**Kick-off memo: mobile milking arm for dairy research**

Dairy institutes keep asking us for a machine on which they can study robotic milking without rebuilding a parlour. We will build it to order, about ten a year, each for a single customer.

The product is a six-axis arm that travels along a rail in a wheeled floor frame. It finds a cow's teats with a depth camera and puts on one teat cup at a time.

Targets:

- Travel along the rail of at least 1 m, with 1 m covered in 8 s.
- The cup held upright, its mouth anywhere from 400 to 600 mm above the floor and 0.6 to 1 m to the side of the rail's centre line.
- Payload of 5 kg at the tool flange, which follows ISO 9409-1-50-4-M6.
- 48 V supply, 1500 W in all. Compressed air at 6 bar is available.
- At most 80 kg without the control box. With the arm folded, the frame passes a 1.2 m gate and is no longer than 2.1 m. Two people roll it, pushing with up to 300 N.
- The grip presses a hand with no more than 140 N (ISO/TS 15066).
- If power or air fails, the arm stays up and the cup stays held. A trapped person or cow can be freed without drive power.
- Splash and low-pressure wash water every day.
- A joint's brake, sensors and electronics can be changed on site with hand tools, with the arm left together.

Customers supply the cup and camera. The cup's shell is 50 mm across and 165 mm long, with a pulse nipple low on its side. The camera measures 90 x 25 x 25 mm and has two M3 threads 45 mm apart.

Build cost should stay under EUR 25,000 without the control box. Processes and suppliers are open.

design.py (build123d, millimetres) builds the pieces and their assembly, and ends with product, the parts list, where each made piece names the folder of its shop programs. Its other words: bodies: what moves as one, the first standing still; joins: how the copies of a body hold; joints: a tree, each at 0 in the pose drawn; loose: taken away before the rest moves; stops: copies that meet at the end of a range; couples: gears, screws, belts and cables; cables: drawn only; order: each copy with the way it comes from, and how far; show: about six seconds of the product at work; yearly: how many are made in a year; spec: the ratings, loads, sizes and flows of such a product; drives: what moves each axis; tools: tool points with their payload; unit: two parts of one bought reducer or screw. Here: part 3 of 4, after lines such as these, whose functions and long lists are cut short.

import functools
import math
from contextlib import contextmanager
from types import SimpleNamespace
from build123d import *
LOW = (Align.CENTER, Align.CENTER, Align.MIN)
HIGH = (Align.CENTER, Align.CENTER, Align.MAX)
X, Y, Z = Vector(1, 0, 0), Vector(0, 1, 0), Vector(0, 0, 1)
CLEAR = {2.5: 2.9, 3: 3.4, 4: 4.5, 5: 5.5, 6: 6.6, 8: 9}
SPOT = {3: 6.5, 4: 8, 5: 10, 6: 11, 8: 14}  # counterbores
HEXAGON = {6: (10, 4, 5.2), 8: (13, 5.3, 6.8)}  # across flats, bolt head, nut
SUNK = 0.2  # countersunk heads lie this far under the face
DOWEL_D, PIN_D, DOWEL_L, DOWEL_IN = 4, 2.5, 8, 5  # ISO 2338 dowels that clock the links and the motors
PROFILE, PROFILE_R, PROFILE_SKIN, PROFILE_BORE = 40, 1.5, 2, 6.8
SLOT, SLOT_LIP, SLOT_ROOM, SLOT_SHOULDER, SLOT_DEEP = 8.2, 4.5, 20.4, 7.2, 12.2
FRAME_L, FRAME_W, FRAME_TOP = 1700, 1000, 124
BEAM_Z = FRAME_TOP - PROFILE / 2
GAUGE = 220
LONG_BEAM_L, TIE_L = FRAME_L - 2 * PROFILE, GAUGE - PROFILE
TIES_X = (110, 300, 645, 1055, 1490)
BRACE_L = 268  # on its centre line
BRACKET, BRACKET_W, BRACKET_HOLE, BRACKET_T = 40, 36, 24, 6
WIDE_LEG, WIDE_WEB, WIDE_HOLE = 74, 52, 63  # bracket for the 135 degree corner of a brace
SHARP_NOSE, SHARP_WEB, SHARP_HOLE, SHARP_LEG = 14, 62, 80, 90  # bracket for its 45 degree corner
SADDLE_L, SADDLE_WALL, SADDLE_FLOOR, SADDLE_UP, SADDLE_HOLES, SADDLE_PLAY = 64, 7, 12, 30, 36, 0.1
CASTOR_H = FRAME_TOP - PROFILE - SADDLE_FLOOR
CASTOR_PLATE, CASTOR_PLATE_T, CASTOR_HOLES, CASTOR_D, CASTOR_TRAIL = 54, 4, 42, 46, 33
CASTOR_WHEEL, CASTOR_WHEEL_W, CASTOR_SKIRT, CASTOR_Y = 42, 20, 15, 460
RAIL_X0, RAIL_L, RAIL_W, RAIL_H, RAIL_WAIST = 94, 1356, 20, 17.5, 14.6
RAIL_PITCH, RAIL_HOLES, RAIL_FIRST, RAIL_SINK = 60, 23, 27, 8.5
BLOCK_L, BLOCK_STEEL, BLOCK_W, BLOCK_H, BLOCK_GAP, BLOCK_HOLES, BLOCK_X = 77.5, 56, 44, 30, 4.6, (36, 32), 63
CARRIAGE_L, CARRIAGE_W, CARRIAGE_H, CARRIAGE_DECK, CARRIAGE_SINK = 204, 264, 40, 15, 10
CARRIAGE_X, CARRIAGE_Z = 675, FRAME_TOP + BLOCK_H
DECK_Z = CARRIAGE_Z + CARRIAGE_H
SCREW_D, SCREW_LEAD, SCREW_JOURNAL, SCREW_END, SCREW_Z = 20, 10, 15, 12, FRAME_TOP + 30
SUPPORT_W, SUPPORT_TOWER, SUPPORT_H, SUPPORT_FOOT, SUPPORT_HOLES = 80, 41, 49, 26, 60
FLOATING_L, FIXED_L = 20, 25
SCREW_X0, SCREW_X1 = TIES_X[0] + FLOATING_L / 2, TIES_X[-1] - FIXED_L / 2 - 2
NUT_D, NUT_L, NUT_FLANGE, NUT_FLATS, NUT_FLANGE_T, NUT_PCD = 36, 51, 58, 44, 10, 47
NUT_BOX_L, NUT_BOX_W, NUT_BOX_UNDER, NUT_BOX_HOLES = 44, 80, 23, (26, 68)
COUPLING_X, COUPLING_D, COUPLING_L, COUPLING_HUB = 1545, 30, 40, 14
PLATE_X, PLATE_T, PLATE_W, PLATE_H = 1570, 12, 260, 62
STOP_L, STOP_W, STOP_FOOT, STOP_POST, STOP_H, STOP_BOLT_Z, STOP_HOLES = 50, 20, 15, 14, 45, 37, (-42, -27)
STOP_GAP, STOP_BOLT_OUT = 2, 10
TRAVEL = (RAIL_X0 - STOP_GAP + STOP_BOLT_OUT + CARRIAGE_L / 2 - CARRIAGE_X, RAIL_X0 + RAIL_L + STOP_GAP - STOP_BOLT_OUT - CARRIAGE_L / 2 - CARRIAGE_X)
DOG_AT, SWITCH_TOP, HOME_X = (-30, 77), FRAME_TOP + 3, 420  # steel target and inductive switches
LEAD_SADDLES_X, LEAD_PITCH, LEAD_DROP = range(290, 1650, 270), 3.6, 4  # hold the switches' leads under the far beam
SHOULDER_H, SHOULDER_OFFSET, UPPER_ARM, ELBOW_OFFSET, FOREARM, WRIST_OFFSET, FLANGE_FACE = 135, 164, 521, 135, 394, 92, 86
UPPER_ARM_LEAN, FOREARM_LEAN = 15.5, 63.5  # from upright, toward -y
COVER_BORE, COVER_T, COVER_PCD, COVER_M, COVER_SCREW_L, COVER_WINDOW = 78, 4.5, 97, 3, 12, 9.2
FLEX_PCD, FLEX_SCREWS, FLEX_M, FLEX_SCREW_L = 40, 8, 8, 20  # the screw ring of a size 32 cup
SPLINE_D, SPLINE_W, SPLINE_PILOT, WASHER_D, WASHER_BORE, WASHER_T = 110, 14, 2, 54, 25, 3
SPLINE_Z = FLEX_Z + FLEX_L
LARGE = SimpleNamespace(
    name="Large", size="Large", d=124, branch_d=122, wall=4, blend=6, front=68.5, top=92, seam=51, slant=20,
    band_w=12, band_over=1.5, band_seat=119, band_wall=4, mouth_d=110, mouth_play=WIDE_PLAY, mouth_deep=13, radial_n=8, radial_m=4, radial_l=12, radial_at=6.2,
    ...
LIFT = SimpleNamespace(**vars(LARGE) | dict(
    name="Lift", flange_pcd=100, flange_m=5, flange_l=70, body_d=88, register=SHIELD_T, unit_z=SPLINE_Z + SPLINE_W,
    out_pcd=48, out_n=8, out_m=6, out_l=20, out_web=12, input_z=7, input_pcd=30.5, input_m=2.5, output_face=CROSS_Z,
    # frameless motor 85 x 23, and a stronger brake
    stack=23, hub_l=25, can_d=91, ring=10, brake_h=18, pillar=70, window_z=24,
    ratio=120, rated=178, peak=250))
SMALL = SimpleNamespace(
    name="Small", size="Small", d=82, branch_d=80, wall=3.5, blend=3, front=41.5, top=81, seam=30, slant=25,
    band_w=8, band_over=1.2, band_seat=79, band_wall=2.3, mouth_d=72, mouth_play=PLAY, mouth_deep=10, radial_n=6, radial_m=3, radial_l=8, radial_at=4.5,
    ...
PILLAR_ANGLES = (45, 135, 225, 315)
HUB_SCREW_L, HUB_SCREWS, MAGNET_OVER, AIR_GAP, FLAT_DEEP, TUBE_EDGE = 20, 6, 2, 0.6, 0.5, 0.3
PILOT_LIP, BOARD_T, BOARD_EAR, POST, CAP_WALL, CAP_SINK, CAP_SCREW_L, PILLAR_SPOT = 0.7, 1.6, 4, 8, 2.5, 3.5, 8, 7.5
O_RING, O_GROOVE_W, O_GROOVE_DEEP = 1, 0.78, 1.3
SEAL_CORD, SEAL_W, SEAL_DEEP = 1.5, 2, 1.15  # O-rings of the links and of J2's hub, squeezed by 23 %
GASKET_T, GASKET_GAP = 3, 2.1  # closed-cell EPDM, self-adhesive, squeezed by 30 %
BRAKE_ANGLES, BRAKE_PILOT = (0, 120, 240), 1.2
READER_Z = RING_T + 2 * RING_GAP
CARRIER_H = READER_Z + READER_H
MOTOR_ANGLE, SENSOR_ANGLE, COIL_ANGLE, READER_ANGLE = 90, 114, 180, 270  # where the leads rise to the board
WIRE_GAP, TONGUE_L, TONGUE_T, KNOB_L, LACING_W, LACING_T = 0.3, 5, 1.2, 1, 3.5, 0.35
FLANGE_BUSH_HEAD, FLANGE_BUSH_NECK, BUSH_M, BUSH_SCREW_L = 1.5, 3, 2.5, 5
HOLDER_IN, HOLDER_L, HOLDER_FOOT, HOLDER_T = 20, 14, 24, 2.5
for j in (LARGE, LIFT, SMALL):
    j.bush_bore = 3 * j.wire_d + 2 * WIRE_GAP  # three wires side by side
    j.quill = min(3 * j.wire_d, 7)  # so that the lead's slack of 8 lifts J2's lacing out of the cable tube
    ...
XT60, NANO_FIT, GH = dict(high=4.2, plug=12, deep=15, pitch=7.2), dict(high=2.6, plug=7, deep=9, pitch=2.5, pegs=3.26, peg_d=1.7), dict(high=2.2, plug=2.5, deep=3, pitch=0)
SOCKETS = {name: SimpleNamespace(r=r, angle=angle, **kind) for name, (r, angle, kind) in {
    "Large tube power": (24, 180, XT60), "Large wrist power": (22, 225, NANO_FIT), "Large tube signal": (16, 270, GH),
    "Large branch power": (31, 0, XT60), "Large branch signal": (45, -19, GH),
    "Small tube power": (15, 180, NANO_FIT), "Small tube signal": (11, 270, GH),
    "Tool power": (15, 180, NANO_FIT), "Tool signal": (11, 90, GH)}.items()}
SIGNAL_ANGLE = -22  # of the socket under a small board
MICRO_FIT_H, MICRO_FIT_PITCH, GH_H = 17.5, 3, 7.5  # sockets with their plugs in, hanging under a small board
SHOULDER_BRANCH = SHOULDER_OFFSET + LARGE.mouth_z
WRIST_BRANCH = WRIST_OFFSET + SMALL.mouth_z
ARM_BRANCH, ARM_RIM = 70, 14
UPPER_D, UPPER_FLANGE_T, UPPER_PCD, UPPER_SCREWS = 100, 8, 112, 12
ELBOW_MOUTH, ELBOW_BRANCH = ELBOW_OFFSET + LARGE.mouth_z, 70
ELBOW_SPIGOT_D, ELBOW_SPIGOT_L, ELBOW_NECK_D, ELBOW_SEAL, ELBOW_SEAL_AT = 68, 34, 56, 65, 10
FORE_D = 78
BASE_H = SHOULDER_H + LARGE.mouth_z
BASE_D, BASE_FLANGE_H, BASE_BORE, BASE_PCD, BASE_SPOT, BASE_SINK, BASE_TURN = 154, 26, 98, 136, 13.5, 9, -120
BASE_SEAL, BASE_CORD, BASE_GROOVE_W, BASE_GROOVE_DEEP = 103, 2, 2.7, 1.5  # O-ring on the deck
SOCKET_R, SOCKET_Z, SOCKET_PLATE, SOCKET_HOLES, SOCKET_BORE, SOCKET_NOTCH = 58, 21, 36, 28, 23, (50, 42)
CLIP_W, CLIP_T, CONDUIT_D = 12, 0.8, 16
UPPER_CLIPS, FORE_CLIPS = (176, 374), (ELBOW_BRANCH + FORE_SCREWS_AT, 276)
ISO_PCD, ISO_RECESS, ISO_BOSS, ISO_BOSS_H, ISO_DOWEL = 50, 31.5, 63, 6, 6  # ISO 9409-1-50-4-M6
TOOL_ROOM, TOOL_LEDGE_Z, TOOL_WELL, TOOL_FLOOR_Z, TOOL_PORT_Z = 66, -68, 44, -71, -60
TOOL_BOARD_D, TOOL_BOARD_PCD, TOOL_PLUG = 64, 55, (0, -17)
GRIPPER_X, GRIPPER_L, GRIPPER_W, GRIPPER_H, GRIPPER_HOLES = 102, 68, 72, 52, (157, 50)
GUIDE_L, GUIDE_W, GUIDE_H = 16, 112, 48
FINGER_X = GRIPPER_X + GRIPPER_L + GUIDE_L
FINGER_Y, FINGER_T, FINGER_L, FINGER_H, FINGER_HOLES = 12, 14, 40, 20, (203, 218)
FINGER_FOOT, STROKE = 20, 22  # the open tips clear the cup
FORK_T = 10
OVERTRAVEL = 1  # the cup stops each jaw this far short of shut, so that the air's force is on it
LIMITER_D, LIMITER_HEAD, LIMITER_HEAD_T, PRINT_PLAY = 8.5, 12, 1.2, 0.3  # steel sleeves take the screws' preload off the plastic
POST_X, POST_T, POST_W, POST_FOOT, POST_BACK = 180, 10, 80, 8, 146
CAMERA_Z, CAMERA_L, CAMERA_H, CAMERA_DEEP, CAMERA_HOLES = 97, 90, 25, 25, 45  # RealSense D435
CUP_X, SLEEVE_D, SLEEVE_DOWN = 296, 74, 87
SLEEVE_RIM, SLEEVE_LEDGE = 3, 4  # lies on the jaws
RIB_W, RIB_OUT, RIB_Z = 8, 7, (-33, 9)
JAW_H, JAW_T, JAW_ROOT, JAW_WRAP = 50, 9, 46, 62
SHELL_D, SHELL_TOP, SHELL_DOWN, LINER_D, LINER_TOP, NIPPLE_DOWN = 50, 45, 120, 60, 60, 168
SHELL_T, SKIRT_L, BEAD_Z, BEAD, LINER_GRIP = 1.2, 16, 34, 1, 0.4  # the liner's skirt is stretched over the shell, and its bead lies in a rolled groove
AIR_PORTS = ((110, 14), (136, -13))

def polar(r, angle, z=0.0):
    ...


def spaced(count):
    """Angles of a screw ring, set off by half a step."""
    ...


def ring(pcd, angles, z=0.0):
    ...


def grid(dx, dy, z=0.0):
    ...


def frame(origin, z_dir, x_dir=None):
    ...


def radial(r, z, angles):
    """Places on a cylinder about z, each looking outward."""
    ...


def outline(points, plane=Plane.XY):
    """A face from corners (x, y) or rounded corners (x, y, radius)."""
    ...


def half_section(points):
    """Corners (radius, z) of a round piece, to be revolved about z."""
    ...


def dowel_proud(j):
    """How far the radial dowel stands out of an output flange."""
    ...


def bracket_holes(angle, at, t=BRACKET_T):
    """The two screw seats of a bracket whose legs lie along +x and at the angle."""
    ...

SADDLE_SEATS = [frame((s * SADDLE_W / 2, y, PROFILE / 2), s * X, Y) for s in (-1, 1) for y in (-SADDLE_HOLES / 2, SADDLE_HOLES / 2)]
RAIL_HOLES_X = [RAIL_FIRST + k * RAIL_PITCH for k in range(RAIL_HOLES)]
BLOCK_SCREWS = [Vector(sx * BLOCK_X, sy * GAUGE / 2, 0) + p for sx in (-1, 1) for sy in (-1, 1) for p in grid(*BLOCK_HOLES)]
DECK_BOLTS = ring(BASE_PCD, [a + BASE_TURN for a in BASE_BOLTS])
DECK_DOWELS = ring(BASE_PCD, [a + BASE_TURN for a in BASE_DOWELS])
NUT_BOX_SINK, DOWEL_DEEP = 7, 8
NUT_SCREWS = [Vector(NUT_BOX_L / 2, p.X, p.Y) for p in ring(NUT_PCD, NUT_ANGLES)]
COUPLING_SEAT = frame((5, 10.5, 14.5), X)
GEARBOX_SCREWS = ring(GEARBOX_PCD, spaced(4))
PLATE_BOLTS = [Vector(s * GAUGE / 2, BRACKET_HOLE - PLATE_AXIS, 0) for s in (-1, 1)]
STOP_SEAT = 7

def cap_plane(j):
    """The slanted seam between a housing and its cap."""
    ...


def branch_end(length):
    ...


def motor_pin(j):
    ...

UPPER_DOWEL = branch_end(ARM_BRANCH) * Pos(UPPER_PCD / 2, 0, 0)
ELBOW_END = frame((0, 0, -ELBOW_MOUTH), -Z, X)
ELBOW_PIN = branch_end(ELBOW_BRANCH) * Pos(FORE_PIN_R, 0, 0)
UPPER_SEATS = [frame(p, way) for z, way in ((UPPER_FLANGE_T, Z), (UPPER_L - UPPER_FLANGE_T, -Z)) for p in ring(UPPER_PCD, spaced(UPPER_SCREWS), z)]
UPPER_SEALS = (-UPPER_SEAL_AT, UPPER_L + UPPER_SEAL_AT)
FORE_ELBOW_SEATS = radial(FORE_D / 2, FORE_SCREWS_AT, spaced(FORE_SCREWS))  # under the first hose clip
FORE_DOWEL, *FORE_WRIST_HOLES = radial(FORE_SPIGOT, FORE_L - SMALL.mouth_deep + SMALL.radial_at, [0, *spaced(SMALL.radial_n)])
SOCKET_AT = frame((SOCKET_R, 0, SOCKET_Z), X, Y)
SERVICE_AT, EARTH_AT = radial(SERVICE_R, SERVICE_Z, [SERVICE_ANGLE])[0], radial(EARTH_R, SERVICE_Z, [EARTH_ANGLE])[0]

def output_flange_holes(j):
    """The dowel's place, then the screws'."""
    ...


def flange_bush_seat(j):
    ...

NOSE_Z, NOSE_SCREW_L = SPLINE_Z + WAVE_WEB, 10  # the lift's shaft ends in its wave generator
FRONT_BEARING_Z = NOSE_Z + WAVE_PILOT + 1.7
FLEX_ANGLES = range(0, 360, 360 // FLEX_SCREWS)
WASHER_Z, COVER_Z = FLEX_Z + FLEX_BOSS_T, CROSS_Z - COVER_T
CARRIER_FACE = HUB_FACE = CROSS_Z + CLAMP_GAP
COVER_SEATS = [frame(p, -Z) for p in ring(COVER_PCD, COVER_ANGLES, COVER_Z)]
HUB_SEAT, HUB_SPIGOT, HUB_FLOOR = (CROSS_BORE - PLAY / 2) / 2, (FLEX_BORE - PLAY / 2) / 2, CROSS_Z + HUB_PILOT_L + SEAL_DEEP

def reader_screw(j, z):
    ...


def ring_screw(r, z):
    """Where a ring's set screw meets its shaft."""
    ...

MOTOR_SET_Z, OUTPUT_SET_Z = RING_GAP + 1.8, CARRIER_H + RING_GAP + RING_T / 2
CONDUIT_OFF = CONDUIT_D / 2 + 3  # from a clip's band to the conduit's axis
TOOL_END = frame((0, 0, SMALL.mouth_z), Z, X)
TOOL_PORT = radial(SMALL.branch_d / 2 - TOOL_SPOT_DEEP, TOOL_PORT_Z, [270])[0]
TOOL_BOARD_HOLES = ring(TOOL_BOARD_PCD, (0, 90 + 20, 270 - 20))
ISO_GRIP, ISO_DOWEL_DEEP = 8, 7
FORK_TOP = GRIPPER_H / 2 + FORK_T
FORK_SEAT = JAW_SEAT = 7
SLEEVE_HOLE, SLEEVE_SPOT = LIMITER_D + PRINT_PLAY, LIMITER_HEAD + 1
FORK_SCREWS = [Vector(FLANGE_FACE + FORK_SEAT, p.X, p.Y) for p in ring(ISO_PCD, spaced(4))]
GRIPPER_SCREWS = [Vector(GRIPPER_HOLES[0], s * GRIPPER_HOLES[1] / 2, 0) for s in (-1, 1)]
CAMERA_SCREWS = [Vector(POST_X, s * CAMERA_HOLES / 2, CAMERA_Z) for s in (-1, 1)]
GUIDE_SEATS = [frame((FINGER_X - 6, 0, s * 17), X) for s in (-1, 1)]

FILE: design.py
def make_gripper_body():
    with BuildPart() as body:
        with Locations((GRIPPER_X, 0, 0)):
            Box(GRIPPER_L, GRIPPER_W, GRIPPER_H, align=(Align.MIN, Align.CENTER, Align.CENTER))
        with Locations(*[(GRIPPER_X + GRIPPER_L / 2, s * GRIPPER_W / 2, z) for s in (-1, 1) for z in (-3, 4)]):  # sensor grooves
            Box(GRIPPER_L, 7, 4, mode=Mode.SUBTRACT)
        with Locations(*[frame(p + Z * s * GRIPPER_H / 2, Z * s) for p in GRIPPER_SCREWS for s in (-1, 1)]):
            Cylinder(3, 13, align=HIGH, mode=Mode.SUBTRACT)
        with Locations(*[frame((x, -GRIPPER_W / 2, z), -Y) for x, z in AIR_PORTS]):
            Cylinder(2.5, 6, align=HIGH, mode=Mode.SUBTRACT)
        with Locations(*GUIDE_SEATS):
            Cylinder(2.5, 22, align=HIGH, mode=Mode.SUBTRACT)
    return body.part


def finger_track(play):
    """Section of the fingers' ball guide."""
    x = FINGER_X
    half = [(x - 9 - play, 8 + play), (x - 6.5, 8 + play), (x - 4.5, 10 + play), (x - 2.5, 8 + play), (x + 1, 8 + play)]
    return outline(half + [(a, -b) for a, b in half[::-1]], Plane.XZ)


def make_gripper_guide():
    with BuildPart() as guide:
        with Locations((FINGER_X, 0, 0)):
            Box(GUIDE_L, GUIDE_W, GUIDE_H, align=(Align.MAX, Align.CENTER, Align.CENTER))
        extrude(finger_track(0.05), FINGER_Y + FINGER_FOOT + STROKE - OVERTRAVEL + 0.5, both=True, mode=Mode.SUBTRACT)
        with Locations((FINGER_X, 0, 0)):  # the web that the shut fingers meet
            Box(GUIDE_L, 2 * (FINGER_Y - OVERTRAVEL), GUIDE_H, align=(Align.MAX, Align.CENTER, Align.CENTER))
        with Locations(*[frame((FINGER_X - 6, s * GUIDE_W / 2, z), Y * s) for s in (-1, 1) for z in (-9, 9)]):  # screws of the ball stoppers
            Cylinder(2.75, 1.5, align=LOW)
        with Locations(*GUIDE_SEATS):
            Cylinder(SPOT[5] / 2, 6, align=LOW, mode=Mode.SUBTRACT)
            Hole(CLEAR[5] / 2)
    return guide.part


def make_gripper_finger():
    with BuildPart() as finger:
        extrude(Pos(0, FINGER_Y, 0) * finger_track(0), FINGER_FOOT, dir=Y)
        with Locations((FINGER_X + 0.5, FINGER_Y, 0)):
            Box(FINGER_L, FINGER_T, FINGER_H, align=(Align.MIN, Align.MIN, Align.CENTER))
        with Locations(*[frame((x, FINGER_Y + FINGER_T, 0), Y) for x in FINGER_HOLES]):
            Hole(3)
    return finger.part


JAW_FACE = FINGER_Y + FINGER_T


def make_jaw():
    inner, outer, x0, root = SLEEVE_D / 2, SLEEVE_D / 2 + JAW_T, FINGER_X + 2, FINGER_X + 2 + JAW_ROOT
    on = lambda r, angle: (CUP_X + polar(r, angle).X, polar(r, angle).Y)
    start, tip = 90 + 45, 90 - JAW_WRAP
    with BuildPart() as jaw:
        with BuildSketch():
            with BuildLine():
                Polyline(on(outer, 94), (root, JAW_FACE + 15), (x0, JAW_FACE + 15), (x0, JAW_FACE - 6), (root, JAW_FACE - 6), on(inner, start))
                ThreePointArc(on(inner, start), on(inner, 90), on(inner, tip))
                Line(on(inner, tip), on(outer, tip))
                ThreePointArc(on(outer, tip), on(outer, 70), on(outer, 94))
            make_face()
        extrude(amount=JAW_H / 2, both=True)
        with Locations((FINGER_X, JAW_FACE, 0)):  # keyway for the finger
            Box(FINGER_L + 1, 10, FINGER_H + 0.4, align=(Align.MIN, Align.MAX, Align.CENTER), mode=Mode.SUBTRACT)
        with Locations(*[frame((x, JAW_FACE + 15, 0), Y) for x in FINGER_HOLES]):
            CounterBoreHole(SLEEVE_HOLE / 2, SLEEVE_SPOT / 2, 15 - JAW_SEAT)
    return jaw.part


def make_air_elbow():
    """Push-in elbow M5 with a throttle, which sets the jaws' speed; the 6 mm tube goes in from +x."""
    with BuildPart() as elbow:
        with BuildSketch():
            RegularPolygon(4, 6, major_radius=False)
        extrude(amount=4)
        Cylinder(2.5, 4, align=HIGH)
        with Locations((0, 0, 4)):
            Cylinder(6.4, 16, align=LOW)
        with BuildSketch(Plane.XY.offset(20)):  # lock nut
            RegularPolygon(3.5, 6, major_radius=False)
        extrude(amount=3)
        revolve(half_section([(0, 23), (1.5, 23), (1.5, 26), (2.8, 26), (2.8, 30, 0.6), (0, 30)]), Axis.Z)  # needle
        with Locations(frame((0, 0, 13), X)):
            Cylinder(5.5, 21, align=LOW)
        with Locations(frame((8, 0, 13), X)):
            Cylinder(3.1, 13, align=LOW, mode=Mode.SUBTRACT)
        with Locations(frame((0, 0, 13), X)):
            Cylinder(1.25, 8, align=LOW, mode=Mode.SUBTRACT)
        with Locations((0, 0, 14.5)):
            Cylinder(1.3, 20, align=HIGH, mode=Mode.SUBTRACT)
    return elbow.part


def make_cup_sleeve():
    """Its rim lies on the jaws, and the rib between their tips keeps the pulse nipple forward."""
    r, bore, top = SLEEVE_D / 2, (SHELL_D + PRINT_PLAY) / 2, JAW_H / 2 + SLEEVE_RIM
    with BuildPart() as sleeve:
        revolve(half_section([(bore, -SLEEVE_DOWN), (r, -SLEEVE_DOWN, 1.5), (r, JAW_H / 2), (r + SLEEVE_LEDGE, JAW_H / 2), (r + SLEEVE_LEDGE, top), (bore, top)]), Axis.Z)
        extrude(outline([(r - 1, RIB_Z[0]), (r + RIB_OUT, RIB_Z[0]), (r + RIB_OUT, RIB_Z[1], 6), (r - 1, RIB_Z[1])], Plane.XZ), RIB_W / 2, both=True)
        fillet(sleeve.edges().filter_by(Axis.Z).group_by(Axis.X)[-1], RIB_W / 2 - 1)
    return sleeve.part


def cup_groove(r):
    """Corners of the rolled groove in a wall at r, going down."""
    return [(r, BEAD_Z + 2.5 * BEAD), (r - BEAD, BEAD_Z + BEAD / 2), (r - BEAD, BEAD_Z - BEAD / 2), (r, BEAD_Z - 2.5 * BEAD)]


def make_cup_shell():
    r, t = SHELL_D / 2, SHELL_T
    with BuildPart() as shell:
        revolve(half_section([(r, SHELL_TOP), *cup_groove(r), (r, -SHELL_DOWN, 17), (7.5, -SHELL_DOWN), (7.5, t - SHELL_DOWN), (r - t, t - SHELL_DOWN, 17 - t), *cup_groove(r - t)[::-1], (r - t, SHELL_TOP)]), Axis.Z)
        with BuildLine(Plane.XZ) as path:  # pulse nipple
            FilletPolyline((r - 1, -100), (r + 16, -106), (r + 34, -136), radius=14)
        with BuildSketch(Plane(origin=path.line @ 0, z_dir=path.line % 0)):
            Circle(4.5)
            Circle(3.3, mode=Mode.SUBTRACT)
        sweep(path=path.line)
        with Locations(frame(path.line @ 0, path.line % 0)):
            Cylinder(3.2, 6, mode=Mode.SUBTRACT)
    return shell.part


def make_cup_liner():
    """Mouthpiece, barrel and short milk tube. The shell's rim lies in the groove between its skirt and its inner collar; it is stretched over the shell and the nipple."""
    r, outside, inside, hem, tube, low = LINER_D / 2, SHELL_D / 2 - LINER_GRIP, SHELL_D / 2 - SHELL_T, SHELL_TOP - SKIRT_L, 3.85, -SHELL_DOWN
    skirt = [(r - 1, hem), (outside, hem), *cup_groove(outside)[::-1], (outside, SHELL_TOP), (inside, SHELL_TOP), (inside, SHELL_TOP - 5), (14, SHELL_TOP - 7)]
    with BuildPart() as liner:
        revolve(half_section([(11, LINER_TOP), (r, LINER_TOP, 7), *skirt, (13, low + 28), (7.5, low + 10), (7.5, low), (12, low), (11, low - 11), (tube, low - 11), (tube, low + 10), (10.5, low + 29),
                              (11.5, SHELL_TOP - 1), (r - 5, SHELL_TOP + 4), (r - 5, LINER_TOP - 4), (11, LINER_TOP - 2)]), Axis.Z)
    return liner.part


def make_milk_nipple():
    """Its barb sits in the liner's milk tube."""
    top = -SHELL_DOWN - 11
    with BuildPart() as nipple:
        revolve(half_section([(3, top + 9), (3.7, top + 9), (4.4, top + 5), (4, top + 5), (4, top), (7.5, top), (5, top - 22), (4.5, -NIPPLE_DOWN), (3, -NIPPLE_DOWN)]), Axis.Z)
    return nipple.part


# ================================================================ places, bodies and order of assembly
PLACES, BODIES, JOINS, ORDER = {}, {"frame": []}, [], []
open_steps = [ORDER]


def xyz(vector):
    return [round(v, 4) for v in Vector(vector)]


def point(place, *at):
    return (place * Pos(*at)).position if at else place.position


def way(place, direction=Z):
    return (place * Pos(direction)).position - place.position


def copy_of(piece, place, body):
    PLACES.setdefault(piece, []).append(place)
    BODIES.setdefault(body, []).append(name := f"{piece}-{len(PLACES[piece])}")
    return name


def put(copies, coming, travel):
    open_steps[-1].append({"put": copies, "from": xyz(coming), "travel": travel} if coming is not None else {"put": copies})
    return copies


def fit(piece, place, body, coming=None, travel=0):
    return put([copy_of(piece, place, body)], coming, travel)[0]


# Screws and standoffs in the arm and the rail's drive go in with medium thread locker, which also seals the seat rings' through holes.
# The six screws of the elbow's spigot, and the nut housing's four under the base, are also bedded in anaerobic sealant under their heads.
def drive_in(kind, m, length, places, body, travel=None, singly=False):
    """Screws go in along their own axes, those that point one way in one step."""
    batches = {}
    for k, place in enumerate(places):
        batches.setdefault((tuple(xyz(way(place))), singly * k), []).append(copy_of(f"{kind} M{m}x{length}", place, body))
    for (coming, _), copies in batches.items():
        put(copies, coming, travel or length + 2)


def wrap(piece, place, body, seat, join, how):
    open_steps[-1].append({"put": [name := copy_of(piece, place, body)], "in_place": how})
    JOINS.append([name, seat, join])
    return name


@contextmanager
def aside(name, coming=None, travel=0):
    open_steps.append([])
    yield
    steps = open_steps.pop()
    open_steps[-1].append({"group": name, "steps": steps})
    put(["@" + name], coming, travel)

def beam(piece, place, length, coming, travel):
    """A profile with the list of its nuts, which slide in from one end."""
    with aside(f"{piece} {len(PLACES.get(piece, [])) + 1} with nuts", coming, travel):
        fit(piece, place, "frame")
        return put([], way(place, X), length + 20)


def slot_screws(seats, clamped, length=16, travel=None):
    """Seats: (place of the head, nuts of the beam under it)."""
    for place, nuts in seats:
        nuts.append(copy_of("Hammer nut", place * Pos(0, 0, -clamped - SLOT_LIP), "frame"))
    drive_in("Screw", 6, length, [place for place, _ in seats], "frame", travel)


def brackets(piece, angle, hole, corners):
    """Corners: (point, first leg's way, its beam's nuts, second leg's way, its beam's nuts)."""
    places = [frame(at, a.cross(b), a) for at, a, _, b, _ in corners]
    put([copy_of(piece, place, "frame") for place in places], Z, 50)
    slot_screws([(place * seat, nuts) for place, corner in zip(places, corners) for seat, nuts in zip(bracket_holes(angle, hole), corner[2::2])], BRACKET_T, travel=45 if angle == 90 else None)


def lay_frame():
    sides, ends, inner, outer = (-1, 1), ((1, PROFILE), (-1, FRAME_L - PROFILE)), TIE_L / 2, TIE_L / 2 + PROFILE
    long = {s: beam("Long beam", frame((FRAME_L / 2, s * GAUGE / 2, BEAM_Z), -Z, X), LONG_BEAM_L, None if s < 0 else Z, 60) for s in sides}
    for s in sides:
        long[s].append(copy_of("Nut strip", Pos(RAIL_X0, s * GAUGE / 2, FRAME_TOP - SLOT_LIP), "frame"))
    # the end ties carry the screw supports, and so turn a slot upward
    ties = {x: beam("Tie", frame((x, 0, BEAM_Z), Z if x in TIES_X[1:-1] else -Z, Y), TIE_L, Z, 60) for x in TIES_X}
    brackets("Corner bracket", 90, BRACKET_HOLE, [(Vector(x + e * PROFILE / 2, s * inner, BEAM_Z), e * X, long[s], -s * Y, ties[x])
                                                  for x in TIES_X for e in (sides if x in TIES_X[1:] else (-1,)) for s in sides])
    cross = {e: beam("Cross beam", frame((x - e * PROFILE / 2, 0, BEAM_Z), Z, Y), FRAME_W, -e * X, 30) for e, x in ends}
    brackets("Corner bracket", 90, BRACKET_HOLE, [(Vector(x, s * outer, BEAM_Z), e * X, long[s], s * Y, cross[e]) for e, x in ends for s in sides])
    reach, half = BRACE_L / math.sqrt(2), PROFILE / math.sqrt(2)
    wide, sharp = [], []
    for e, x in ends:
        for s in sides:
            corner, along = Vector(x, s * outer, BEAM_Z), (s * Y - e * X).normalized()
            brace = beam("Brace", frame(corner + (e * X + s * Y) * reach / 2, Z, along * e * s), BRACE_L + PROFILE, Z, 60)
            wide += [(corner + e * X * (reach + half), e * X, long[s], along, brace), (corner + s * Y * (reach + half), s * Y, cross[e], -along, brace)]
            sharp += [(corner + e * X * (reach - half), -e * X, long[s], along, brace)]
    brackets("Sharp bracket", 45, SHARP_HOLE, sharp)
    brackets("Wide bracket", 135, WIDE_HOLE, wide)
    near, far = PROFILE / 2, FRAME_L - PROFILE / 2
    castors = [(near, -CASTOR_Y, 195, cross[1]), (near, CASTOR_Y, 320, cross[1]), (far, -CASTOR_Y, 180, cross[-1]), (far, CASTOR_Y, 180, cross[-1]), *[(x, 0, 180, ties[x]) for x in TIES_X[2:4]]]
    for k, (x, y, swivel, nuts) in enumerate(castors, 1):
        saddle, castor = Pos(x, y, FRAME_TOP - PROFILE), Pos(x, y, 0) * Rot(0, 0, swivel)
        with aside(f"castor {k}", -Z, SADDLE_UP + 5):
            fit("Castor saddle", saddle, "frame")
            put([copy_of("Castor plate", Pos(x, y, 0), "frame"), copy_of("Castor body", castor, "frame"), copy_of("Castor wheel", castor, "frame")], -Z, 20)
            fit("Castor foot", castor, "frame", -Z, 25)
            for p in grid(CASTOR_HOLES, CASTOR_HOLES):  # in over the body's shoulder; the body is swivelled aside for the key
                screw = copy_of("Screw M5x10", frame(Vector(x, y, CASTOR_H - CASTOR_PLATE_T) + p, -Z), "frame")
                open_steps[-1].append({"put": [screw], "path": [[0, 0, -11], xyz(2 * p)]})
        slot_screws([(saddle * seat, nuts) for seat in SADDLE_SEATS], SADDLE_WALL)
    return long, ties


DECK = Pos(CARRIAGE_X, 0, DECK_Z)
MOTOR_AT = frame((PLATE_X + PLATE_T, 0, SCREW_Z), X, Y)
SWITCHES = [frame((x, TIE_L / 2, BEAM_Z), -Y, X) for x in (CARRIAGE_X + DOG_AT[0] + TRAVEL[0] + 3, HOME_X, CARRIAGE_X + DOG_AT[0] + TRAVEL[1] - 3)]
LEAD_SADDLES = [Pos(x, GAUGE / 2, FRAME_TOP - PROFILE) for x in LEAD_SADDLES_X]


def lay_rail(long, ties):
    on_screw = lambda x, turn=0: frame((x, 0, SCREW_Z), X, Y) * Rot(0, 0, turn)
    for s in (-1, 1):
        rail = Pos(RAIL_X0, s * GAUGE / 2, FRAME_TOP)
        fit("Guide rail", rail, "frame", Z, 20)
        drive_in("Screw", 5, 20, [rail * Pos(x, 0, RAIL_H - RAIL_SINK) for x in RAIL_HOLES_X], "frame")
        for e in (-1, 1):
            block = Pos(CARRIAGE_X + e * BLOCK_X, s * GAUGE / 2, FRAME_TOP) * Rot(0, 0, 90 - e * 90)
            put([copy_of("Guide block", block, "carriage"), copy_of("Block wipers", block, "carriage")], X, RAIL_L - CARRIAGE_X + 220)
    supports = [Pos(x, 0, SCREW_Z) for x in (TIES_X[0], TIES_X[-1])]
    with aside("ball screw", Z, 60):
        screw, _ = put([copy_of("Ball screw", on_screw(SCREW_X0), "screw"), copy_of("Ball nut", on_screw(CARRIAGE_X + NUT_BOX_L / 2), "carriage")], None, 0)
        box = Pos(CARRIAGE_X, 0, SCREW_Z)
        fit("Nut housing", box, "carriage", -X, CARRIAGE_X)
        drive_in("Screw", 6, 20, [box * frame(p + X * NUT_FLANGE_T, X) for p in NUT_SCREWS], "carriage")
        _, races = put([copy_of("Floating support", supports[0], "frame"), copy_of("Floating support races", on_screw(TIES_X[0]), "screw")], -X, 30)
        JOINS.append([races, screw, "press"])  # with a circlip behind it
        put([copy_of("Fixed support", supports[1], "frame"), copy_of("Fixed support races", on_screw(TIES_X[-1]), "screw")], X, 80)
        fit("Lock nut", on_screw(TIES_X[-1] + FIXED_L / 2 + 2), "screw", X, 50)
    slot_screws([(frame((x, s * SUPPORT_HOLES / 2, FRAME_TOP + SUPPORT_FOOT), Z, Y), ties[x]) for x in (TIES_X[0], TIES_X[-1]) for s in (-1, 1)], SUPPORT_FOOT, 35)
    with aside("carriage", Z, 60):
        fit("Carriage", Pos(CARRIAGE_X, 0, CARRIAGE_Z), "carriage")
        with aside("switch dog", -Z, 20):
            fit("Bolt M8x55", frame((CARRIAGE_X + DOG_AT[0], DOG_AT[1], SWITCH_TOP + 3 + HEXAGON[8][1]), -Z, X), "carriage")
            fit("Nut M8", frame((CARRIAGE_X + DOG_AT[0], DOG_AT[1], DECK_Z - CARRIAGE_DECK), -Z, X), "carriage", Z, 25)
    drive_in("Screw", 5, 35, [DECK * Pos(p - Z * CARRIAGE_SINK) for p in BLOCK_SCREWS], "carriage")
    drive_in("Screw", 6, 20, [DECK * Pos(p) for p in grid(*NUT_BOX_HOLES, -NUT_BOX_SINK)], "carriage")
    halves = on_screw(COUPLING_X) * Rot(180, 0, 0), on_screw(COUPLING_X, 90)
    hubs = put([copy_of("Coupling screw hub", halves[0], "screw"), copy_of("Coupling spider", on_screw(COUPLING_X), "screw"), copy_of("Coupling motor hub", halves[1], "screw")], X, 30)
    corners = [(s, e, frame((PLATE_X + PLATE_T * (e > 0), s * GAUGE / 2, FRAME_TOP), -e * Y, e * X)) for s in (-1, 1) for e in (-1, 1)]
    with aside("rail drive", X, 40):
        fit("Motor plate", MOTOR_AT, "frame")
        *_, shaft = put([copy_of("Rail gearbox", MOTOR_AT, "frame"), copy_of("Rail motor", MOTOR_AT, "frame"), copy_of("Rail motor shaft", MOTOR_AT, "screw")], X, 50)
        drive_in("Screw", 5, 20, [MOTOR_AT * frame(p - Z * PLATE_T, -Z) for p in GEARBOX_SCREWS], "frame")
        put([copy_of("Corner bracket", place, "frame") for *_, place in corners], Z, 70)
        drive_in("Screw", 6, 30, [MOTOR_AT * frame(p - Z * (PLATE_T + BRACKET_T), -Z) for p in PLATE_BOLTS], "frame")
        put([copy_of("Nut M6", MOTOR_AT * Pos(p + Z * BRACKET_T), "frame") for p in PLATE_BOLTS], X, 40)
    slot_screws([(place * bracket_holes(90, BRACKET_HOLE)[0], long[s]) for s, _, place in corners], BRACKET_T)
    drive_in("Screw", 3, 12, [half * COUPLING_SEAT for half in halves], "screw", 25)
    JOINS.extend([[hubs[0], screw, "clamp"], [hubs[2], shaft, "clamp"]])
    for x, e in ((RAIL_X0 - STOP_GAP, 1), (RAIL_X0 + RAIL_L + STOP_GAP, -1)):
        for s in (-1, 1):
            stop = frame((x, s * GAUGE / 2, FRAME_TOP), Z, e * X)
            fit("End stop", stop, "frame", Z, 30)
            slot_screws([(stop * Pos(u, 0, STOP_SEAT), long[s]) for u in STOP_HOLES], STOP_SEAT)
            fit("Bolt M6x30", stop * frame((STOP_BOLT_OUT - HEXAGON[6][1], 0, STOP_BOLT_Z), X, Y), "frame", e * X, 32)
            fit("Nut M6", stop * frame((-STOP_POST, 0, STOP_BOLT_Z), -X, Y), "frame", -e * X, 12)
    put([copy_of("Limit switch", place, "frame") for place in SWITCHES], -Y, 20)
    slot_screws([(place * Pos(0, 0, 7), long[1]) for place in SWITCHES], 7)
    JOINS.extend([saddle, "Long beam-2", "glue"] for saddle in put([copy_of("Cable saddle", place, "frame") for place in LEAD_SADDLES], -Z, 20))


# The arm as it stands: each joint's housing, and the mouth that its output flange sits in.
UPPER_WAY, FORE_WAY = (Vector(0, -math.sin(math.radians(a)), math.cos(math.radians(a))) for a in (UPPER_ARM_LEAN, FOREARM_LEAN))
BASE_AT = DECK * Rot(0, 0, BASE_TURN)
J1 = DECK * Pos(0, 0, SHOULDER_H)
J2 = frame(point(J1) + X * SHOULDER_OFFSET, X, UPPER_WAY)
J3 = frame(point(J2) + UPPER_WAY * UPPER_ARM, X, -UPPER_WAY)
ELBOW_AT = frame(point(J3) - X * ELBOW_OFFSET, -X, FORE_WAY)
J4 = frame(point(ELBOW_AT) + FORE_WAY * FOREARM, -X, -FORE_WAY)
J5 = frame(point(J4) + X * WRIST_OFFSET, Z, -X)
J6 = frame(point(J5) - Z * WRIST_OFFSET, Y, Z)
TOOL_AT = frame(point(J6), Z, -Y)
UPPER_AT, FORE_AT = J2 * branch_end(ARM_BRANCH), ELBOW_AT * branch_end(ELBOW_BRANCH)
AXES = {
    "J1": SimpleNamespace(j=LARGE, housing="Shoulder housing", at=J1, body="shoulder", mouth=BASE_AT * Pos(0, 0, BASE_H), other="carriage", inward=True, limit=175, angle=0),
    "J2": SimpleNamespace(j=LIFT, housing="Lift housing", at=J2, body="upper arm", mouth=J1 * branch_end(SHOULDER_BRANCH), other="shoulder", inward=True, limit=175, angle=UPPER_ARM_LEAN),
    "J3": SimpleNamespace(j=LARGE, housing="Arm housing", at=J3, body="upper arm", mouth=ELBOW_AT * ELBOW_END, other="forearm", inward=False, limit=175, angle=FOREARM_LEAN - UPPER_ARM_LEAN),
    "J4": SimpleNamespace(j=SMALL, housing="Wrist housing", at=J4, body="forearm", mouth=J5 * branch_end(WRIST_BRANCH), other="wrist 1", inward=False, limit=175, angle=FOREARM_LEAN - 90),
    "J5": SimpleNamespace(j=SMALL, housing="Wrist housing", at=J5, body="wrist 1", mouth=J6 * branch_end(WRIST_BRANCH), other="wrist 2", inward=False, limit=175, angle=90),
    "J6": SimpleNamespace(j=SMALL, housing="Wrist housing", at=J6, body="wrist 2", mouth=J6 * TOOL_END, other="tool", inward=False, limit=360, angle=0),
}
for axis in AXES.values():
    axis.output = axis.mouth * Pos(0, 0, -axis.j.mouth_z)
    axis.board_bush, axis.flange_bush = axis.at * Pos(0, 0, axis.j.board_z + BOARD_T), axis.output * flange_bush_seat(axis.j)
UPPER_LEAD_HOLDERS = [at * branch_end(ARM_BRANCH + HOLDER_IN) for at in (J2, J3)]
FORE_LEAD_HOLDER = J4 * branch_end(WRIST_BRANCH - SMALL.mouth_deep + HOLDER_IN)


def pillars(a, z):
    return [a.at * frame(polar(a.j.pillar_r, angle, z), Z, polar(1, angle)) for angle in PILLAR_ANGLES]


def press_dowel(d, seat, proud, body, host):
    """The seat looks out of the hole."""
    # m6 in H7, drawn at their nominal size
    JOINS.append([fit(f"Dowel {d:g}x{DOWEL_L}", seat * Pos(0, 0, proud - DOWEL_L), body, way(seat), DOWEL_L + 2), host, "press"])


def laced(piece, lacing, place, root, body, coming, travel):
    """The lead is laced to the tongue before the piece goes in."""
    with aside(f"{piece} {len(PLACES.get(piece, [])) + 1} with lead", coming, travel):
        anchor = fit(piece, place, body)
        wrap(f"{lacing} lacing", place * Pos(0, 0, -root), body, anchor, "tie", "tied")
    return anchor


def facing_front(place, points):
    return [place * frame(p, -Z) for p in points]


def bearing_rings(piece, place, outer_body, inner_body, coming, travel):
    return put([copy_of(f"{piece} outer ring", place, outer_body), copy_of(f"{piece} inner ring", place, inner_body)], coming, travel)


def lay_rotor(a, spins):
    shaft = fit(f"{a.j.name} rotor shaft", a.at, spins)
    a.rotor = fit(f"{a.j.name} rotor", a.at * Pos(0, 0, a.j.stack_z), spins, way(a.at), 90)
    JOINS.append([a.rotor, shaft, "glue"])
    return shaft


def lay_reducer_unit(name, a, spins):
    j, at, n, rear = a.j, a.at, a.j.name, way(a.at)
    with aside(name + " reducer", -rear, 120):
        shaft = lay_rotor(a, spins)
        _, a.flexspline, a.generator = put([copy_of(f"{n} reducer case", at, a.body), copy_of(f"{n} reducer output", a.output, a.other), copy_of(f"{n} wave generator", at, spins)], -rear, 10)
        drive_in("Screw", j.input_m, HUB_SCREW_L, [at * Pos(p) for p in ring(j.input_pcd, spaced(HUB_SCREWS), j.hub_z + j.hub_l)], spins)
    drive_in("Screw", j.flange_m, j.flange_l, facing_front(at, ring(j.flange_pcd, j.flange_angles, j.unit_z - j.flange_t)), a.body)
    return shaft


def lay_reducer_set(name, a, spins):
    """The cup is packed with grease, and the faces of the circular spline take a liquid gasket."""
    j, at, out, rear = a.j, a.at, a.output, way(a.at)
    with aside(name + " input", -rear, 140):
        shaft = lay_rotor(a, spins)
        seal = fit("Lift tube seal", at * Pos(0, 0, NOSE_Z), spins, -rear, 10)
        with aside(name + " end shield", -rear, 20):
            shield = fit("Lift end shield", at, a.body)
            outer, inner = bearing_rings("Lift front bearing", at * Pos(0, 0, FRONT_BEARING_Z), a.body, spins, rear, 15)
        a.generator = fit("Lift wave generator", at, spins, -rear, 15)
        drive_in("Screw", j.input_m, NOSE_SCREW_L, facing_front(at, ring(j.input_pcd, spaced(HUB_SCREWS), SPLINE_Z)), spins)
    JOINS.extend([[outer, shield, "glue"], [seal, shaft, "press"], [inner, shaft, "press"]])  # the press fits are drawn at their nominal size
    with aside(name + " reducer", -rear, 70):
        fit("Lift bearing carrier", at, a.body)
        bearing_rings("Lift output bearing", at, a.body, a.other, -rear, 20)
        fit("Lift bearing cover", at, a.body, -rear, 10)
        drive_in("Countersunk screw", COVER_M, COVER_SCREW_L, [at * seat * Pos(0, 0, -SUNK) for seat in COVER_SEATS], a.body)
        fit("Lift output hub", out, a.other, rear, 50)
        fit("Hub O-ring", out * Pos(0, 0, HUB_FLOOR - SEAL_DEEP / 2), a.other, -rear, 15)  # keeps the grease off the inner ring's faces
        a.flexspline = fit("Lift flexspline", out, a.other, rear, 35)
        fit("Lift washer ring", out, a.other, rear, 40)
        drive_in("Screw", FLEX_M, FLEX_SCREW_L, [out * Pos(p) for p in ring(FLEX_PCD, FLEX_ANGLES, WASHER_Z + WASHER_T)], a.other, 55)
        fit("Lift circular spline", at, a.body, rear, 20)
    drive_in("Screw", j.flange_m, j.flange_l, facing_front(at, ring(j.flange_pcd, j.flange_angles, CARRIER_FACE)), a.body)
    return shaft


def lay_brake_and_encoders(name, a, spins):
    """All of it comes off again with a hexagon key."""
    j, at, body, rear, on_brake = a.j, a.at, a.body, way(a.at), a.at * Pos(0, 0, a.j.carrier_z)
    set_screw = lambda r, z, turns: drive_in("Set screw", 2.5, 4, [on_brake * ring_screw(r + 4, z)], turns, j.encoder_d / 2)
    put([copy_of(f"{j.name} brake", at * Pos(0, 0, j.brake_z), body), copy_of(f"{j.name} brake disc", at * Pos(0, 0, j.brake_z), spins)], rear, 80)
    fit(f"{j.size} motor encoder ring", on_brake, spins, rear, 60)
    set_screw(j.tail_d / 2 - FLAT_DEEP, MOTOR_SET_Z, spins)
    with aside(name + " encoders", rear, 60):
        carrier = fit(f"{j.size} encoder carrier", on_brake, body)
        outer, inner = bearing_rings(f"{j.size} tube bearing", on_brake * Pos(0, 0, CARRIER_H - j.tube_bearing.w), body, a.other, rear, 10)
        fit(f"{j.size} encoder reader", on_brake, body, rear, 10)
        drive_in("Screw", 2.5, 10, [on_brake * Pos(reader_screw(j, CARRIER_H))], body)
        output_ring = fit(f"{j.size} output encoder ring", on_brake, a.other, rear, 10)
    JOINS.extend([[outer, carrier, "glue"], [inner, output_ring, "press"]])  # the press fit is drawn at its nominal size
    drive_in("Screw", 3, j.brake_l, [on_brake * Pos(p) for p in ring(j.brake_pcd, BRAKE_ANGLES, j.carrier_seat)], body)
    set_screw(j.tube_d / 2, OUTPUT_SET_Z, a.other)


def lay_joint(name, coming):
    """Builds one joint aside and brings it to the arm."""
    a = AXES[name]
    j, at, out, body, spins = a.j, a.at, a.output, a.body, name + " rotor"
    rear, n, stack = way(at), j.name, at * Pos(0, 0, j.stack_z)
    with aside(name, coming, j.mouth_deep + 10):
        housing = fit(a.housing, at, body)
        if body == "upper arm":
            press_dowel(DOWEL_D, at * UPPER_DOWEL, DOWEL_L - DOWEL_IN, body, housing)
        press_dowel(PIN_D, at * motor_pin(j), DOWEL_L - DOWEL_IN, body, housing)
        fit(f"{n} O-ring", at * Pos(0, 0, j.seat_z + O_GROOVE_DEEP / 2), body, -rear, 70)
        with aside(name + " motor", -rear, 120):
            can = fit(f"{n} motor housing", at, body)
            a.stator, _ = put([copy_of(f"{n} stator", stack, body), copy_of(f"{n} windings", stack, body)], -rear, 80)
        shaft = (lay_reducer_set if j is LIFT else lay_reducer_unit)(name, a, spins)
        with aside(name + " output", -rear, 160):
            flange = fit(f"{n} output flange", out, a.other)
            press_dowel(DOWEL_D, out * output_flange_holes(j)[0], dowel_proud(j), a.other, flange)
            tube = fit(f"{n} cable tube", out, a.other, rear, 25)
        drive_in("Screw", j.out_m, j.out_l, facing_front(out, ring(j.out_pcd, spaced(j.out_n), j.output_face - j.out_web)), a.other)
        outer, inner = bearing_rings(f"{j.size} bearing", at * Pos(0, 0, j.brake_z - j.bearing.w), body, spins, rear, 90)
        lay_brake_and_encoders(name, a, spins)
        gasket = fit(f"{j.size} cap gasket", at * Location(cap_plane(j)) * Pos(0, -GASKET_GAP / 2 * math.tan(math.radians(j.slant)), 0), body, rear, 80)
        put([copy_of(f"Standoff {j.pillar}", p, body) for p in pillars(a, j.pillar_z)], rear, 120)
        board = fit(f"{j.size} drive board", at * Pos(0, 0, j.board_z), body, rear, 40)
        # The lead is threaded now, and keeps 8 of slack between the bushes for the twist; its free end is drawn through the next link as the two are joined.
        lacing = "Elbow" if name == "J3" else j.size
        JOINS.append([laced(f"{j.size} board bush", lacing, a.board_bush, j.quill, body, rear, 25), board, "snap"])
        laced(f"{j.size} flange bush", lacing, a.flange_bush, FLANGE_BUSH_NECK, a.other, -rear, 15)
        drive_in("Screw", BUSH_M, BUSH_SCREW_L, [a.flange_bush * Pos(0, -j.ear_r, FLANGE_BUSH_HEAD)], a.other)
        put([copy_of(f"Standoff {POST}", p, body) for p in pillars(a, j.board_z + BOARD_T)], rear, 30)
    JOINS.extend([*pair, "glue"] for pair in ((a.stator, can), (tube, flange), (gasket, housing)))
    JOINS.extend([[outer, can, "press"], [inner, shaft, "press"]])  # seats K7 and k5, drawn at their nominal size
    return housing


def close_seam(j, mouth, body, link):
    drive_in("Countersunk screw", j.radial_m, j.radial_l, [mouth * p for p in radial(j.band_seat / 2 - SUNK, -j.radial_at, spaced(j.radial_n))], body)
    # The band is a closed ring: it waits on the link, is then rolled over the screws, and holds by its stretch
    wrap(f"{j.size} seam band", mouth * Pos(0, 0, -j.band_w), body, link, "press", "threaded")


def lay_arm():
    put([copy_of("Dowel", DECK * Pos(p - Z * DOWEL_DEEP), "carriage") for p in DECK_DOWELS], Z, 12)
    JOINS.extend([f"Dowel-{k}", "Carriage-1", "press"] for k in (1, 2))  # m6 in blind H7 holes, drawn at their nominal size
    with aside("base", Z, 20):
        base, socket = fit("Base", BASE_AT, "carriage"), BASE_AT * SOCKET_AT
        fit("Base O-ring", BASE_AT * Pos(0, 0, BASE_GROOVE_DEEP / 2), "carriage", -Z, 10)
        fit("Base socket", socket, "carriage", way(socket), 40)
        drive_in("Screw", 3, 8, [socket * Pos(p) for p in grid(SOCKET_HOLES, SOCKET_HOLES, 3)], "carriage")
        fit("Service socket", BASE_AT * SERVICE_AT, "carriage", way(BASE_AT * SERVICE_AT), 20)
        drive_in("Screw", 5, 10, [BASE_AT * EARTH_AT], "carriage")
    drive_in("Screw", 8, 30, [DECK * Pos(p + Z * (BASE_FLANGE_H - BASE_SINK)) for p in DECK_BOLTS], "carriage")
    shoulder = lay_joint("J1", Z)
    close_seam(LARGE, AXES["J1"].mouth, "carriage", base)
    lay_joint("J2", X)
    close_seam(LARGE, AXES["J2"].mouth, "shoulder", shoulder)
    flange_screws = [UPPER_AT * seat * Pos(0, 0, -SUNK) for seat in UPPER_SEATS]
    with aside("upper arm tube", UPPER_WAY, 20):
        upper = fit("Upper arm tube", UPPER_AT, "upper arm")
        for z, end, place in zip(UPPER_SEALS, (-1, 1), UPPER_LEAD_HOLDERS):
            fit("Upper arm O-ring", UPPER_AT * Pos(0, 0, z), "upper arm", end * UPPER_WAY, 10)
            JOINS.append([laced("Upper arm lead holder", "Large", place, 0, "upper arm", end * UPPER_WAY, 60), upper, "glue"])
    drive_in("Countersunk screw", 4, 16, flange_screws[:UPPER_SCREWS], "upper arm", singly=True)
    lay_joint("J3", UPPER_WAY)
    drive_in("Countersunk screw", 4, 16, flange_screws[UPPER_SCREWS:], "upper arm", singly=True)
    elbow = fit("Elbow", ELBOW_AT, "forearm", -X, 25)
    close_seam(LARGE, AXES["J3"].mouth, "forearm", elbow)
    press_dowel(PIN_D, ELBOW_AT * ELBOW_PIN, DOWEL_L - DOWEL_IN, "forearm", elbow)
    fit("Elbow O-ring", FORE_AT * Pos(0, 0, ELBOW_SEAL_AT), "forearm", FORE_WAY, 30)
    fore = fit("Forearm tube", FORE_AT, "forearm", FORE_WAY, 40)
    JOINS.append([laced("Forearm lead holder", "Small", FORE_LEAD_HOLDER, 0, "forearm", FORE_WAY, 50), fore, "glue"])
    press_dowel(DOWEL_D, FORE_AT * FORE_DOWEL, dowel_proud(SMALL), "forearm", fore)
    drive_in("Countersunk screw", 4, 12, [FORE_AT * seat * Pos(0, 0, -SUNK) for seat in FORE_ELBOW_SEATS], "forearm")
    close_seam(SMALL, J4 * branch_end(WRIST_BRANCH), "forearm", lay_joint("J4", FORE_WAY))
    close_seam(SMALL, AXES["J4"].mouth, "wrist 1", lay_joint("J5", X))
    close_seam(SMALL, AXES["J5"].mouth, "wrist 2", lay_joint("J6", -Z))
    with aside("tool flange", -Y, 20):
        flange = fit("Tool flange", J6, "tool")
        fit("Tool board", J6 * Pos(0, 0, TOOL_LEDGE_Z), "tool", Y, 35)
        drive_in("Screw", 3, 6, [J6 * Pos(p + Z * (TOOL_LEDGE_Z + BOARD_T)) for p in TOOL_BOARD_HOLES], "tool")
        fit("Tool socket", J6 * TOOL_PORT, "tool", way(J6 * TOOL_PORT), 12)
    close_seam(SMALL, AXES["J6"].mouth, "tool", flange)
    for a in AXES.values():  # once the wires are plugged
        fit(f"{a.j.size} cap", a.at, a.body, way(a.at), 70)
        screws = [copy_of(f"Sealing screw M3x{CAP_SCREW_L}", place, a.body) for place in pillars(a, a.j.top - CAP_SINK)]
        if a.at is J6:  # its cap faces the elbow, so they come from the side
            open_steps[-1].append({"put": screws, "path": [xyz(way(a.at) * 20), xyz(X * 250)]})
        else:
            put(screws, way(a.at), 20)
    fit("Base plug", socket, "carriage", way(socket), 15)
    for piece, seat, body, clips in (("Upper arm clip", upper, "upper arm", UPPER_HOLDERS), ("Forearm clip", fore, "forearm", FORE_HOLDERS)):
        for clip, holder in clips:
            wrap("Conduit holder", holder, body, wrap(piece, clip, body, seat, "clamp", "opened"), "tie", "tied")


def clip_places(link, d, stations, screws, conduit):
    """Hose clips along a link, each with its screw at an angle, and the conduit's holder on it."""
    return [(link * Pos(0, 0, s) * Rot(0, 0, a), link * Rot(0, 0, conduit) * Pos(d / 2 + CLIP_T + CONDUIT_OFF, 0, s)) for s, a in zip(stations, screws)]


UPPER_HOLDERS = clip_places(J2 * branch_end(0), UPPER_D, UPPER_CLIPS, (290, 315), 128)
FORE_HOLDERS = clip_places(ELBOW_AT * branch_end(0), FORE_D, FORE_CLIPS, (48, 48), 278)
CAMERA_AT = TOOL_AT * frame((POST_X + POST_T, 0, CAMERA_Z), X, Y)
AIR_ELBOWS = [TOOL_AT * frame((x, -GRIPPER_W / 2, z), -Y, (-1, 0, rise)) for (x, z), rise in zip(AIR_PORTS, (0.9, 0.3))]


def sleeved_screws(length, clamped, seats, body):
    put([copy_of(f"Screw sleeve {clamped}", seat, body) for seat in seats], way(seats[0]), clamped + 8)
    drive_in("Screw", 6, length, [seat * Pos(0, 0, LIMITER_HEAD_T) for seat in seats], body)


def lay_tool():
    JOINS.append([fit("Dowel", J6 * Pos(-ISO_PCD / 2, 0, ISO_DOWEL_DEEP + 1 - 16 - FLANGE_FACE), "tool", -Y, 12), "Tool flange-1", "press"])
    fit("Gripper bracket", TOOL_AT, "tool", -Y, 20)
    sleeved_screws(16, FORK_SEAT, [TOOL_AT * frame(p, X) for p in FORK_SCREWS], "tool")
    hands = {"far jaw": TOOL_AT, "near jaw": TOOL_AT * Rot(180, 0, 0)}
    put([copy_of("Gripper body", TOOL_AT, "tool"), copy_of("Gripper guide", TOOL_AT, "tool"), *[copy_of("Gripper finger", place, body) for body, place in hands.items()]], -Y, 90)
    drive_in("Screw", 5, 20, [TOOL_AT * seat for seat in GUIDE_SEATS], "tool", 65)
    sleeved_screws(20, FORK_T, [TOOL_AT * frame(p - Z * FORK_TOP, -Z) for p in GRIPPER_SCREWS], "tool")
    fit("Camera post", TOOL_AT, "tool", Z, 20)
    sleeved_screws(30, FORK_T + POST_FOOT, [TOOL_AT * Pos(p + Z * (FORK_TOP + POST_FOOT)) for p in GRIPPER_SCREWS], "tool")
    camera, _ = put([copy_of("Camera", CAMERA_AT, "tool"), copy_of("Camera window", CAMERA_AT, "tool")], -Y, 20)
    drive_in("Screw", 3, 12, [TOOL_AT * frame(p + X, -X) for p in CAMERA_SCREWS], "tool")
    JOINS.append([fit("USB plug", CAMERA_AT, "tool", -X, 15), camera, "press"])  # held by the socket's springs
    for place in AIR_ELBOWS:
        fit("Air elbow", place, "tool", -X, 15)
    for body, place in hands.items():
        fit("Jaw", place, body, way(place, Y), 20)
        sleeved_screws(16, JAW_SEAT, [place * frame((x, JAW_FACE + JAW_SEAT, 0), Y) for x in FINGER_HOLES], body)
    cup = TOOL_AT * Pos(CUP_X, 0, 0)
    with aside("teat cup", Z, 220):
        sleeve = fit("Cup sleeve", cup, "cup")
        shell = fit("Cup shell", cup, "cup", -Z, 130)
        liner = wrap("Cup liner", cup, "cup", shell, "press", "threaded")  # pulled through the shell, and held by its stretch
        JOINS.extend([[shell, sleeve, "glue"], [fit("Milk nipple", cup, "cup", -Z, 15), liner, "press"]])


lay_rail(*lay_frame())
lay_arm()
lay_tool()


# ================================================================ cables
def stop(body, place, at, heading):
    return [body, xyz(point(place, *at)), xyz(way(place, Vector(heading).normalized()))]


def backward(route):
    return [[body, at, [-v for v in heading]] for body, at, heading in route[::-1]]


def cable(d, finish, route):
    return {"d": d, "finish": finish, "through": route}


# The wires are finely stranded and insulated with FEP, for torsion. A plug is drawn as the straight end of its wires, and their slack in the cable tubes is left out
WIRES = {1: "red plastic", 0: "black plastic", -1: "yellow plastic"}  # 48 V, 0 V, and four cores: the release line twice and the twisted CAN pair


def wire_y(j, k):
    return k * (j.wire_d + WIRE_GAP)

def from_socket(body, board, name, k, outward=False):
    """Out of a socket that lies on a board, through its plug. Gives the route and its height."""
    s, sign = SOCKETS[name + (" signal" if k < 0 else " power")], 1 if outward else -1
    y, z = sign * (k - 0.5) * s.pitch, BOARD_T + s.high
    return [stop(body, board * Rot(0, 0, s.angle), (s.r + sign * along, y, z), sign * X) for along in (-s.deep, s.plug)], z


def through_tube(a, k, size):
    """From the board's inner sockets, through its bush and down the cable tube to the bush of the output flange."""
    j, x, y, board = a.j, (a.j.wire_d - size.wire_d) / 2, wire_y(size, k), a.at * Pos(0, 0, a.j.board_z)
    start, z = from_socket(a.body, board, f"{j.size} tube" if size.size == j.size or k < 0 else "Large wrist", k)
    bend = 4 * size.wire_d if k >= 0 else 3 * j.wire_d
    return [*start, stop(a.body, board, (x, y, z - bend), -Z), stop(a.body, a.board_bush, (x, y, -j.quill - TONGUE_L), -Z),
            *[stop(a.other, a.flange_bush, (x, -y, -deep), Z) for deep in (FLANGE_BUSH_NECK + TONGUE_L, 2)]]


def along_holder(a, holder, k):
    """Away from the joint, along the tongue of the lead holder in its link."""
    return [stop(a.body, holder, (0, -wire_y(a.j, k), z), Z) for z in (-TONGUE_L, HOLDER_L)]


def through_window(a, k):
    """From the board's outer sockets, down beside the motor and out into the branch."""
    j, y, board = a.j, wire_y(a.j, k), a.at * Pos(0, 0, a.j.board_z)
    if j is SMALL:
        x, bend = j.plug_r, 8.5
        under = (x, MICRO_FIT_PITCH * (k - 0.5)) if k >= 0 else tuple(polar(x, SIGNAL_ANGLE))[:2]
        start = [stop(a.body, board, (*under, -z), -Z) for z in (3, MICRO_FIT_H if k >= 0 else GH_H)]
    else:
        x, bend = j.pillar_r, 9.5
        start, z = from_socket(a.body, board, "Large branch", k, outward=True)
        over = (x, XT60["pitch"] * (k - 0.5)) if k >= 0 else tuple(polar(x + 2, SOCKETS["Large branch signal"].angle))[:2]
        start.append(stop(a.body, board, (*over, z - bend), -Z))
    return [*start, stop(a.body, a.at, (x, y, j.window_z + bend), -Z), stop(a.body, a.at, (x + bend, y, j.window_z), X)]


def bus_wires():
    wires, (a1, a2, a3, a4, a5, a6), tool_board = [], AXES.values(), J6 * Pos(0, 0, TOOL_LEDGE_Z)
    for k, finish in WIRES.items():
        big, thin = -wire_y(LARGE, k), wire_y(SMALL, k)
        inlet = [stop("carriage", BASE_AT, (SOCKET_R - 12, big, SOCKET_Z), -X), stop("carriage", BASE_AT, (22, big, SOCKET_Z), -X)]
        bend = [stop("forearm", ELBOW_AT, (0, thin, -30), Z), stop("forearm", ELBOW_AT, (30, thin, 0), X)]
        outlet = backward(from_socket("tool", tool_board, "Tool", k)[0])
        from_j2, from_j3, from_j4 = (through_window(a, k) + along_holder(a, holder, k) for a, holder in zip((a2, a3, a4), (*UPPER_LEAD_HOLDERS, FORE_LEAD_HOLDER)))
        wires += [cable(LARGE.wire_d if k >= 0 else SMALL.wire_d, finish, route) for route in (
            inlet + backward(through_tube(a1, k, LARGE)), through_window(a1, k) + backward(through_tube(a2, k, LARGE)), from_j2 + backward(from_j3))]
        wires += [cable(SMALL.wire_d, finish, route) for route in (
            through_tube(a3, k, SMALL) + bend + backward(from_j4), through_tube(a4, k, SMALL) + backward(through_window(a5, k)),
            through_tube(a5, k, SMALL) + backward(through_window(a6, k)), through_tube(a6, k, SMALL) + outlet)]
    return wires


def joint_leads(a):
    """Each leaves its part outward and rises to a socket under the board's edge."""
    j, small = a.j, a.j is SMALL

    def rise(d, finish, angle, r0, z0, y=0, r1=j.plug_r, to=None):
        place, bend, top = a.at * Rot(0, 0, angle), min(3.5 * d, r1 - r0), j.board_z - 3
        end = stop(a.body, place, (r1, y, top), Z) if to is None else stop(a.body, a.at, polar(j.plug_r, to, top), Z)
        return cable(d, finish, [stop(a.body, place, (r0, y, z0), X), stop(a.body, place, (r1, y, z0 + bend), Z), end])

    coils, rows = j.stator_d / 2 - j.rim, [(0, j.plug_r)] if small else [(1.05, j.plug_r - 0.5), (-1.05, j.plug_r + 2)]
    phases = [rise(j.lead_d, "blue plastic", MOTOR_ANGLE, coils, j.lead_z + dz, k * (j.lead_d + 0.2), r) for dz, r in rows for k in (-1, 0, 1)]
    thermistor = rise(1.2, "white plastic", MOTOR_ANGLE, coils, j.lead_z, 2.4 * j.lead_d, to=SENSOR_ANGLE)
    coil = [rise(1, finish, COIL_ANGLE, j.brake_d / 2, j.brake_z + 7, y) for y, finish in ((-1, "red plastic"), (1, "black plastic"))]
    return [*phases, thermistor, *coil, rise(1.2, "grey plastic", READER_ANGLE, j.carrier_r, j.carrier_z + READER_Z + 1.5)]


def socket_leads():
    x, y = TOOL_PLUG
    tool = [stop("tool", J6, (x, y, TOOL_LEDGE_Z + BOARD_T + 3), Z), stop("tool", J6, (x, y - 6, TOOL_PORT_Z + 2), -Y), stop("tool", J6 * TOOL_PORT, (0, 0, -8), Z)]
    service = [stop("carriage", BASE_AT * SOCKET_AT, (6, 0, -12), -Z), stop("carriage", BASE_AT * SERVICE_AT, (0, 0, -30), Z), stop("carriage", BASE_AT * SERVICE_AT, (0, 0, -14), Z)]
    return [cable(1.8, "grey plastic", tool), cable(3, "yellow plastic", service)]
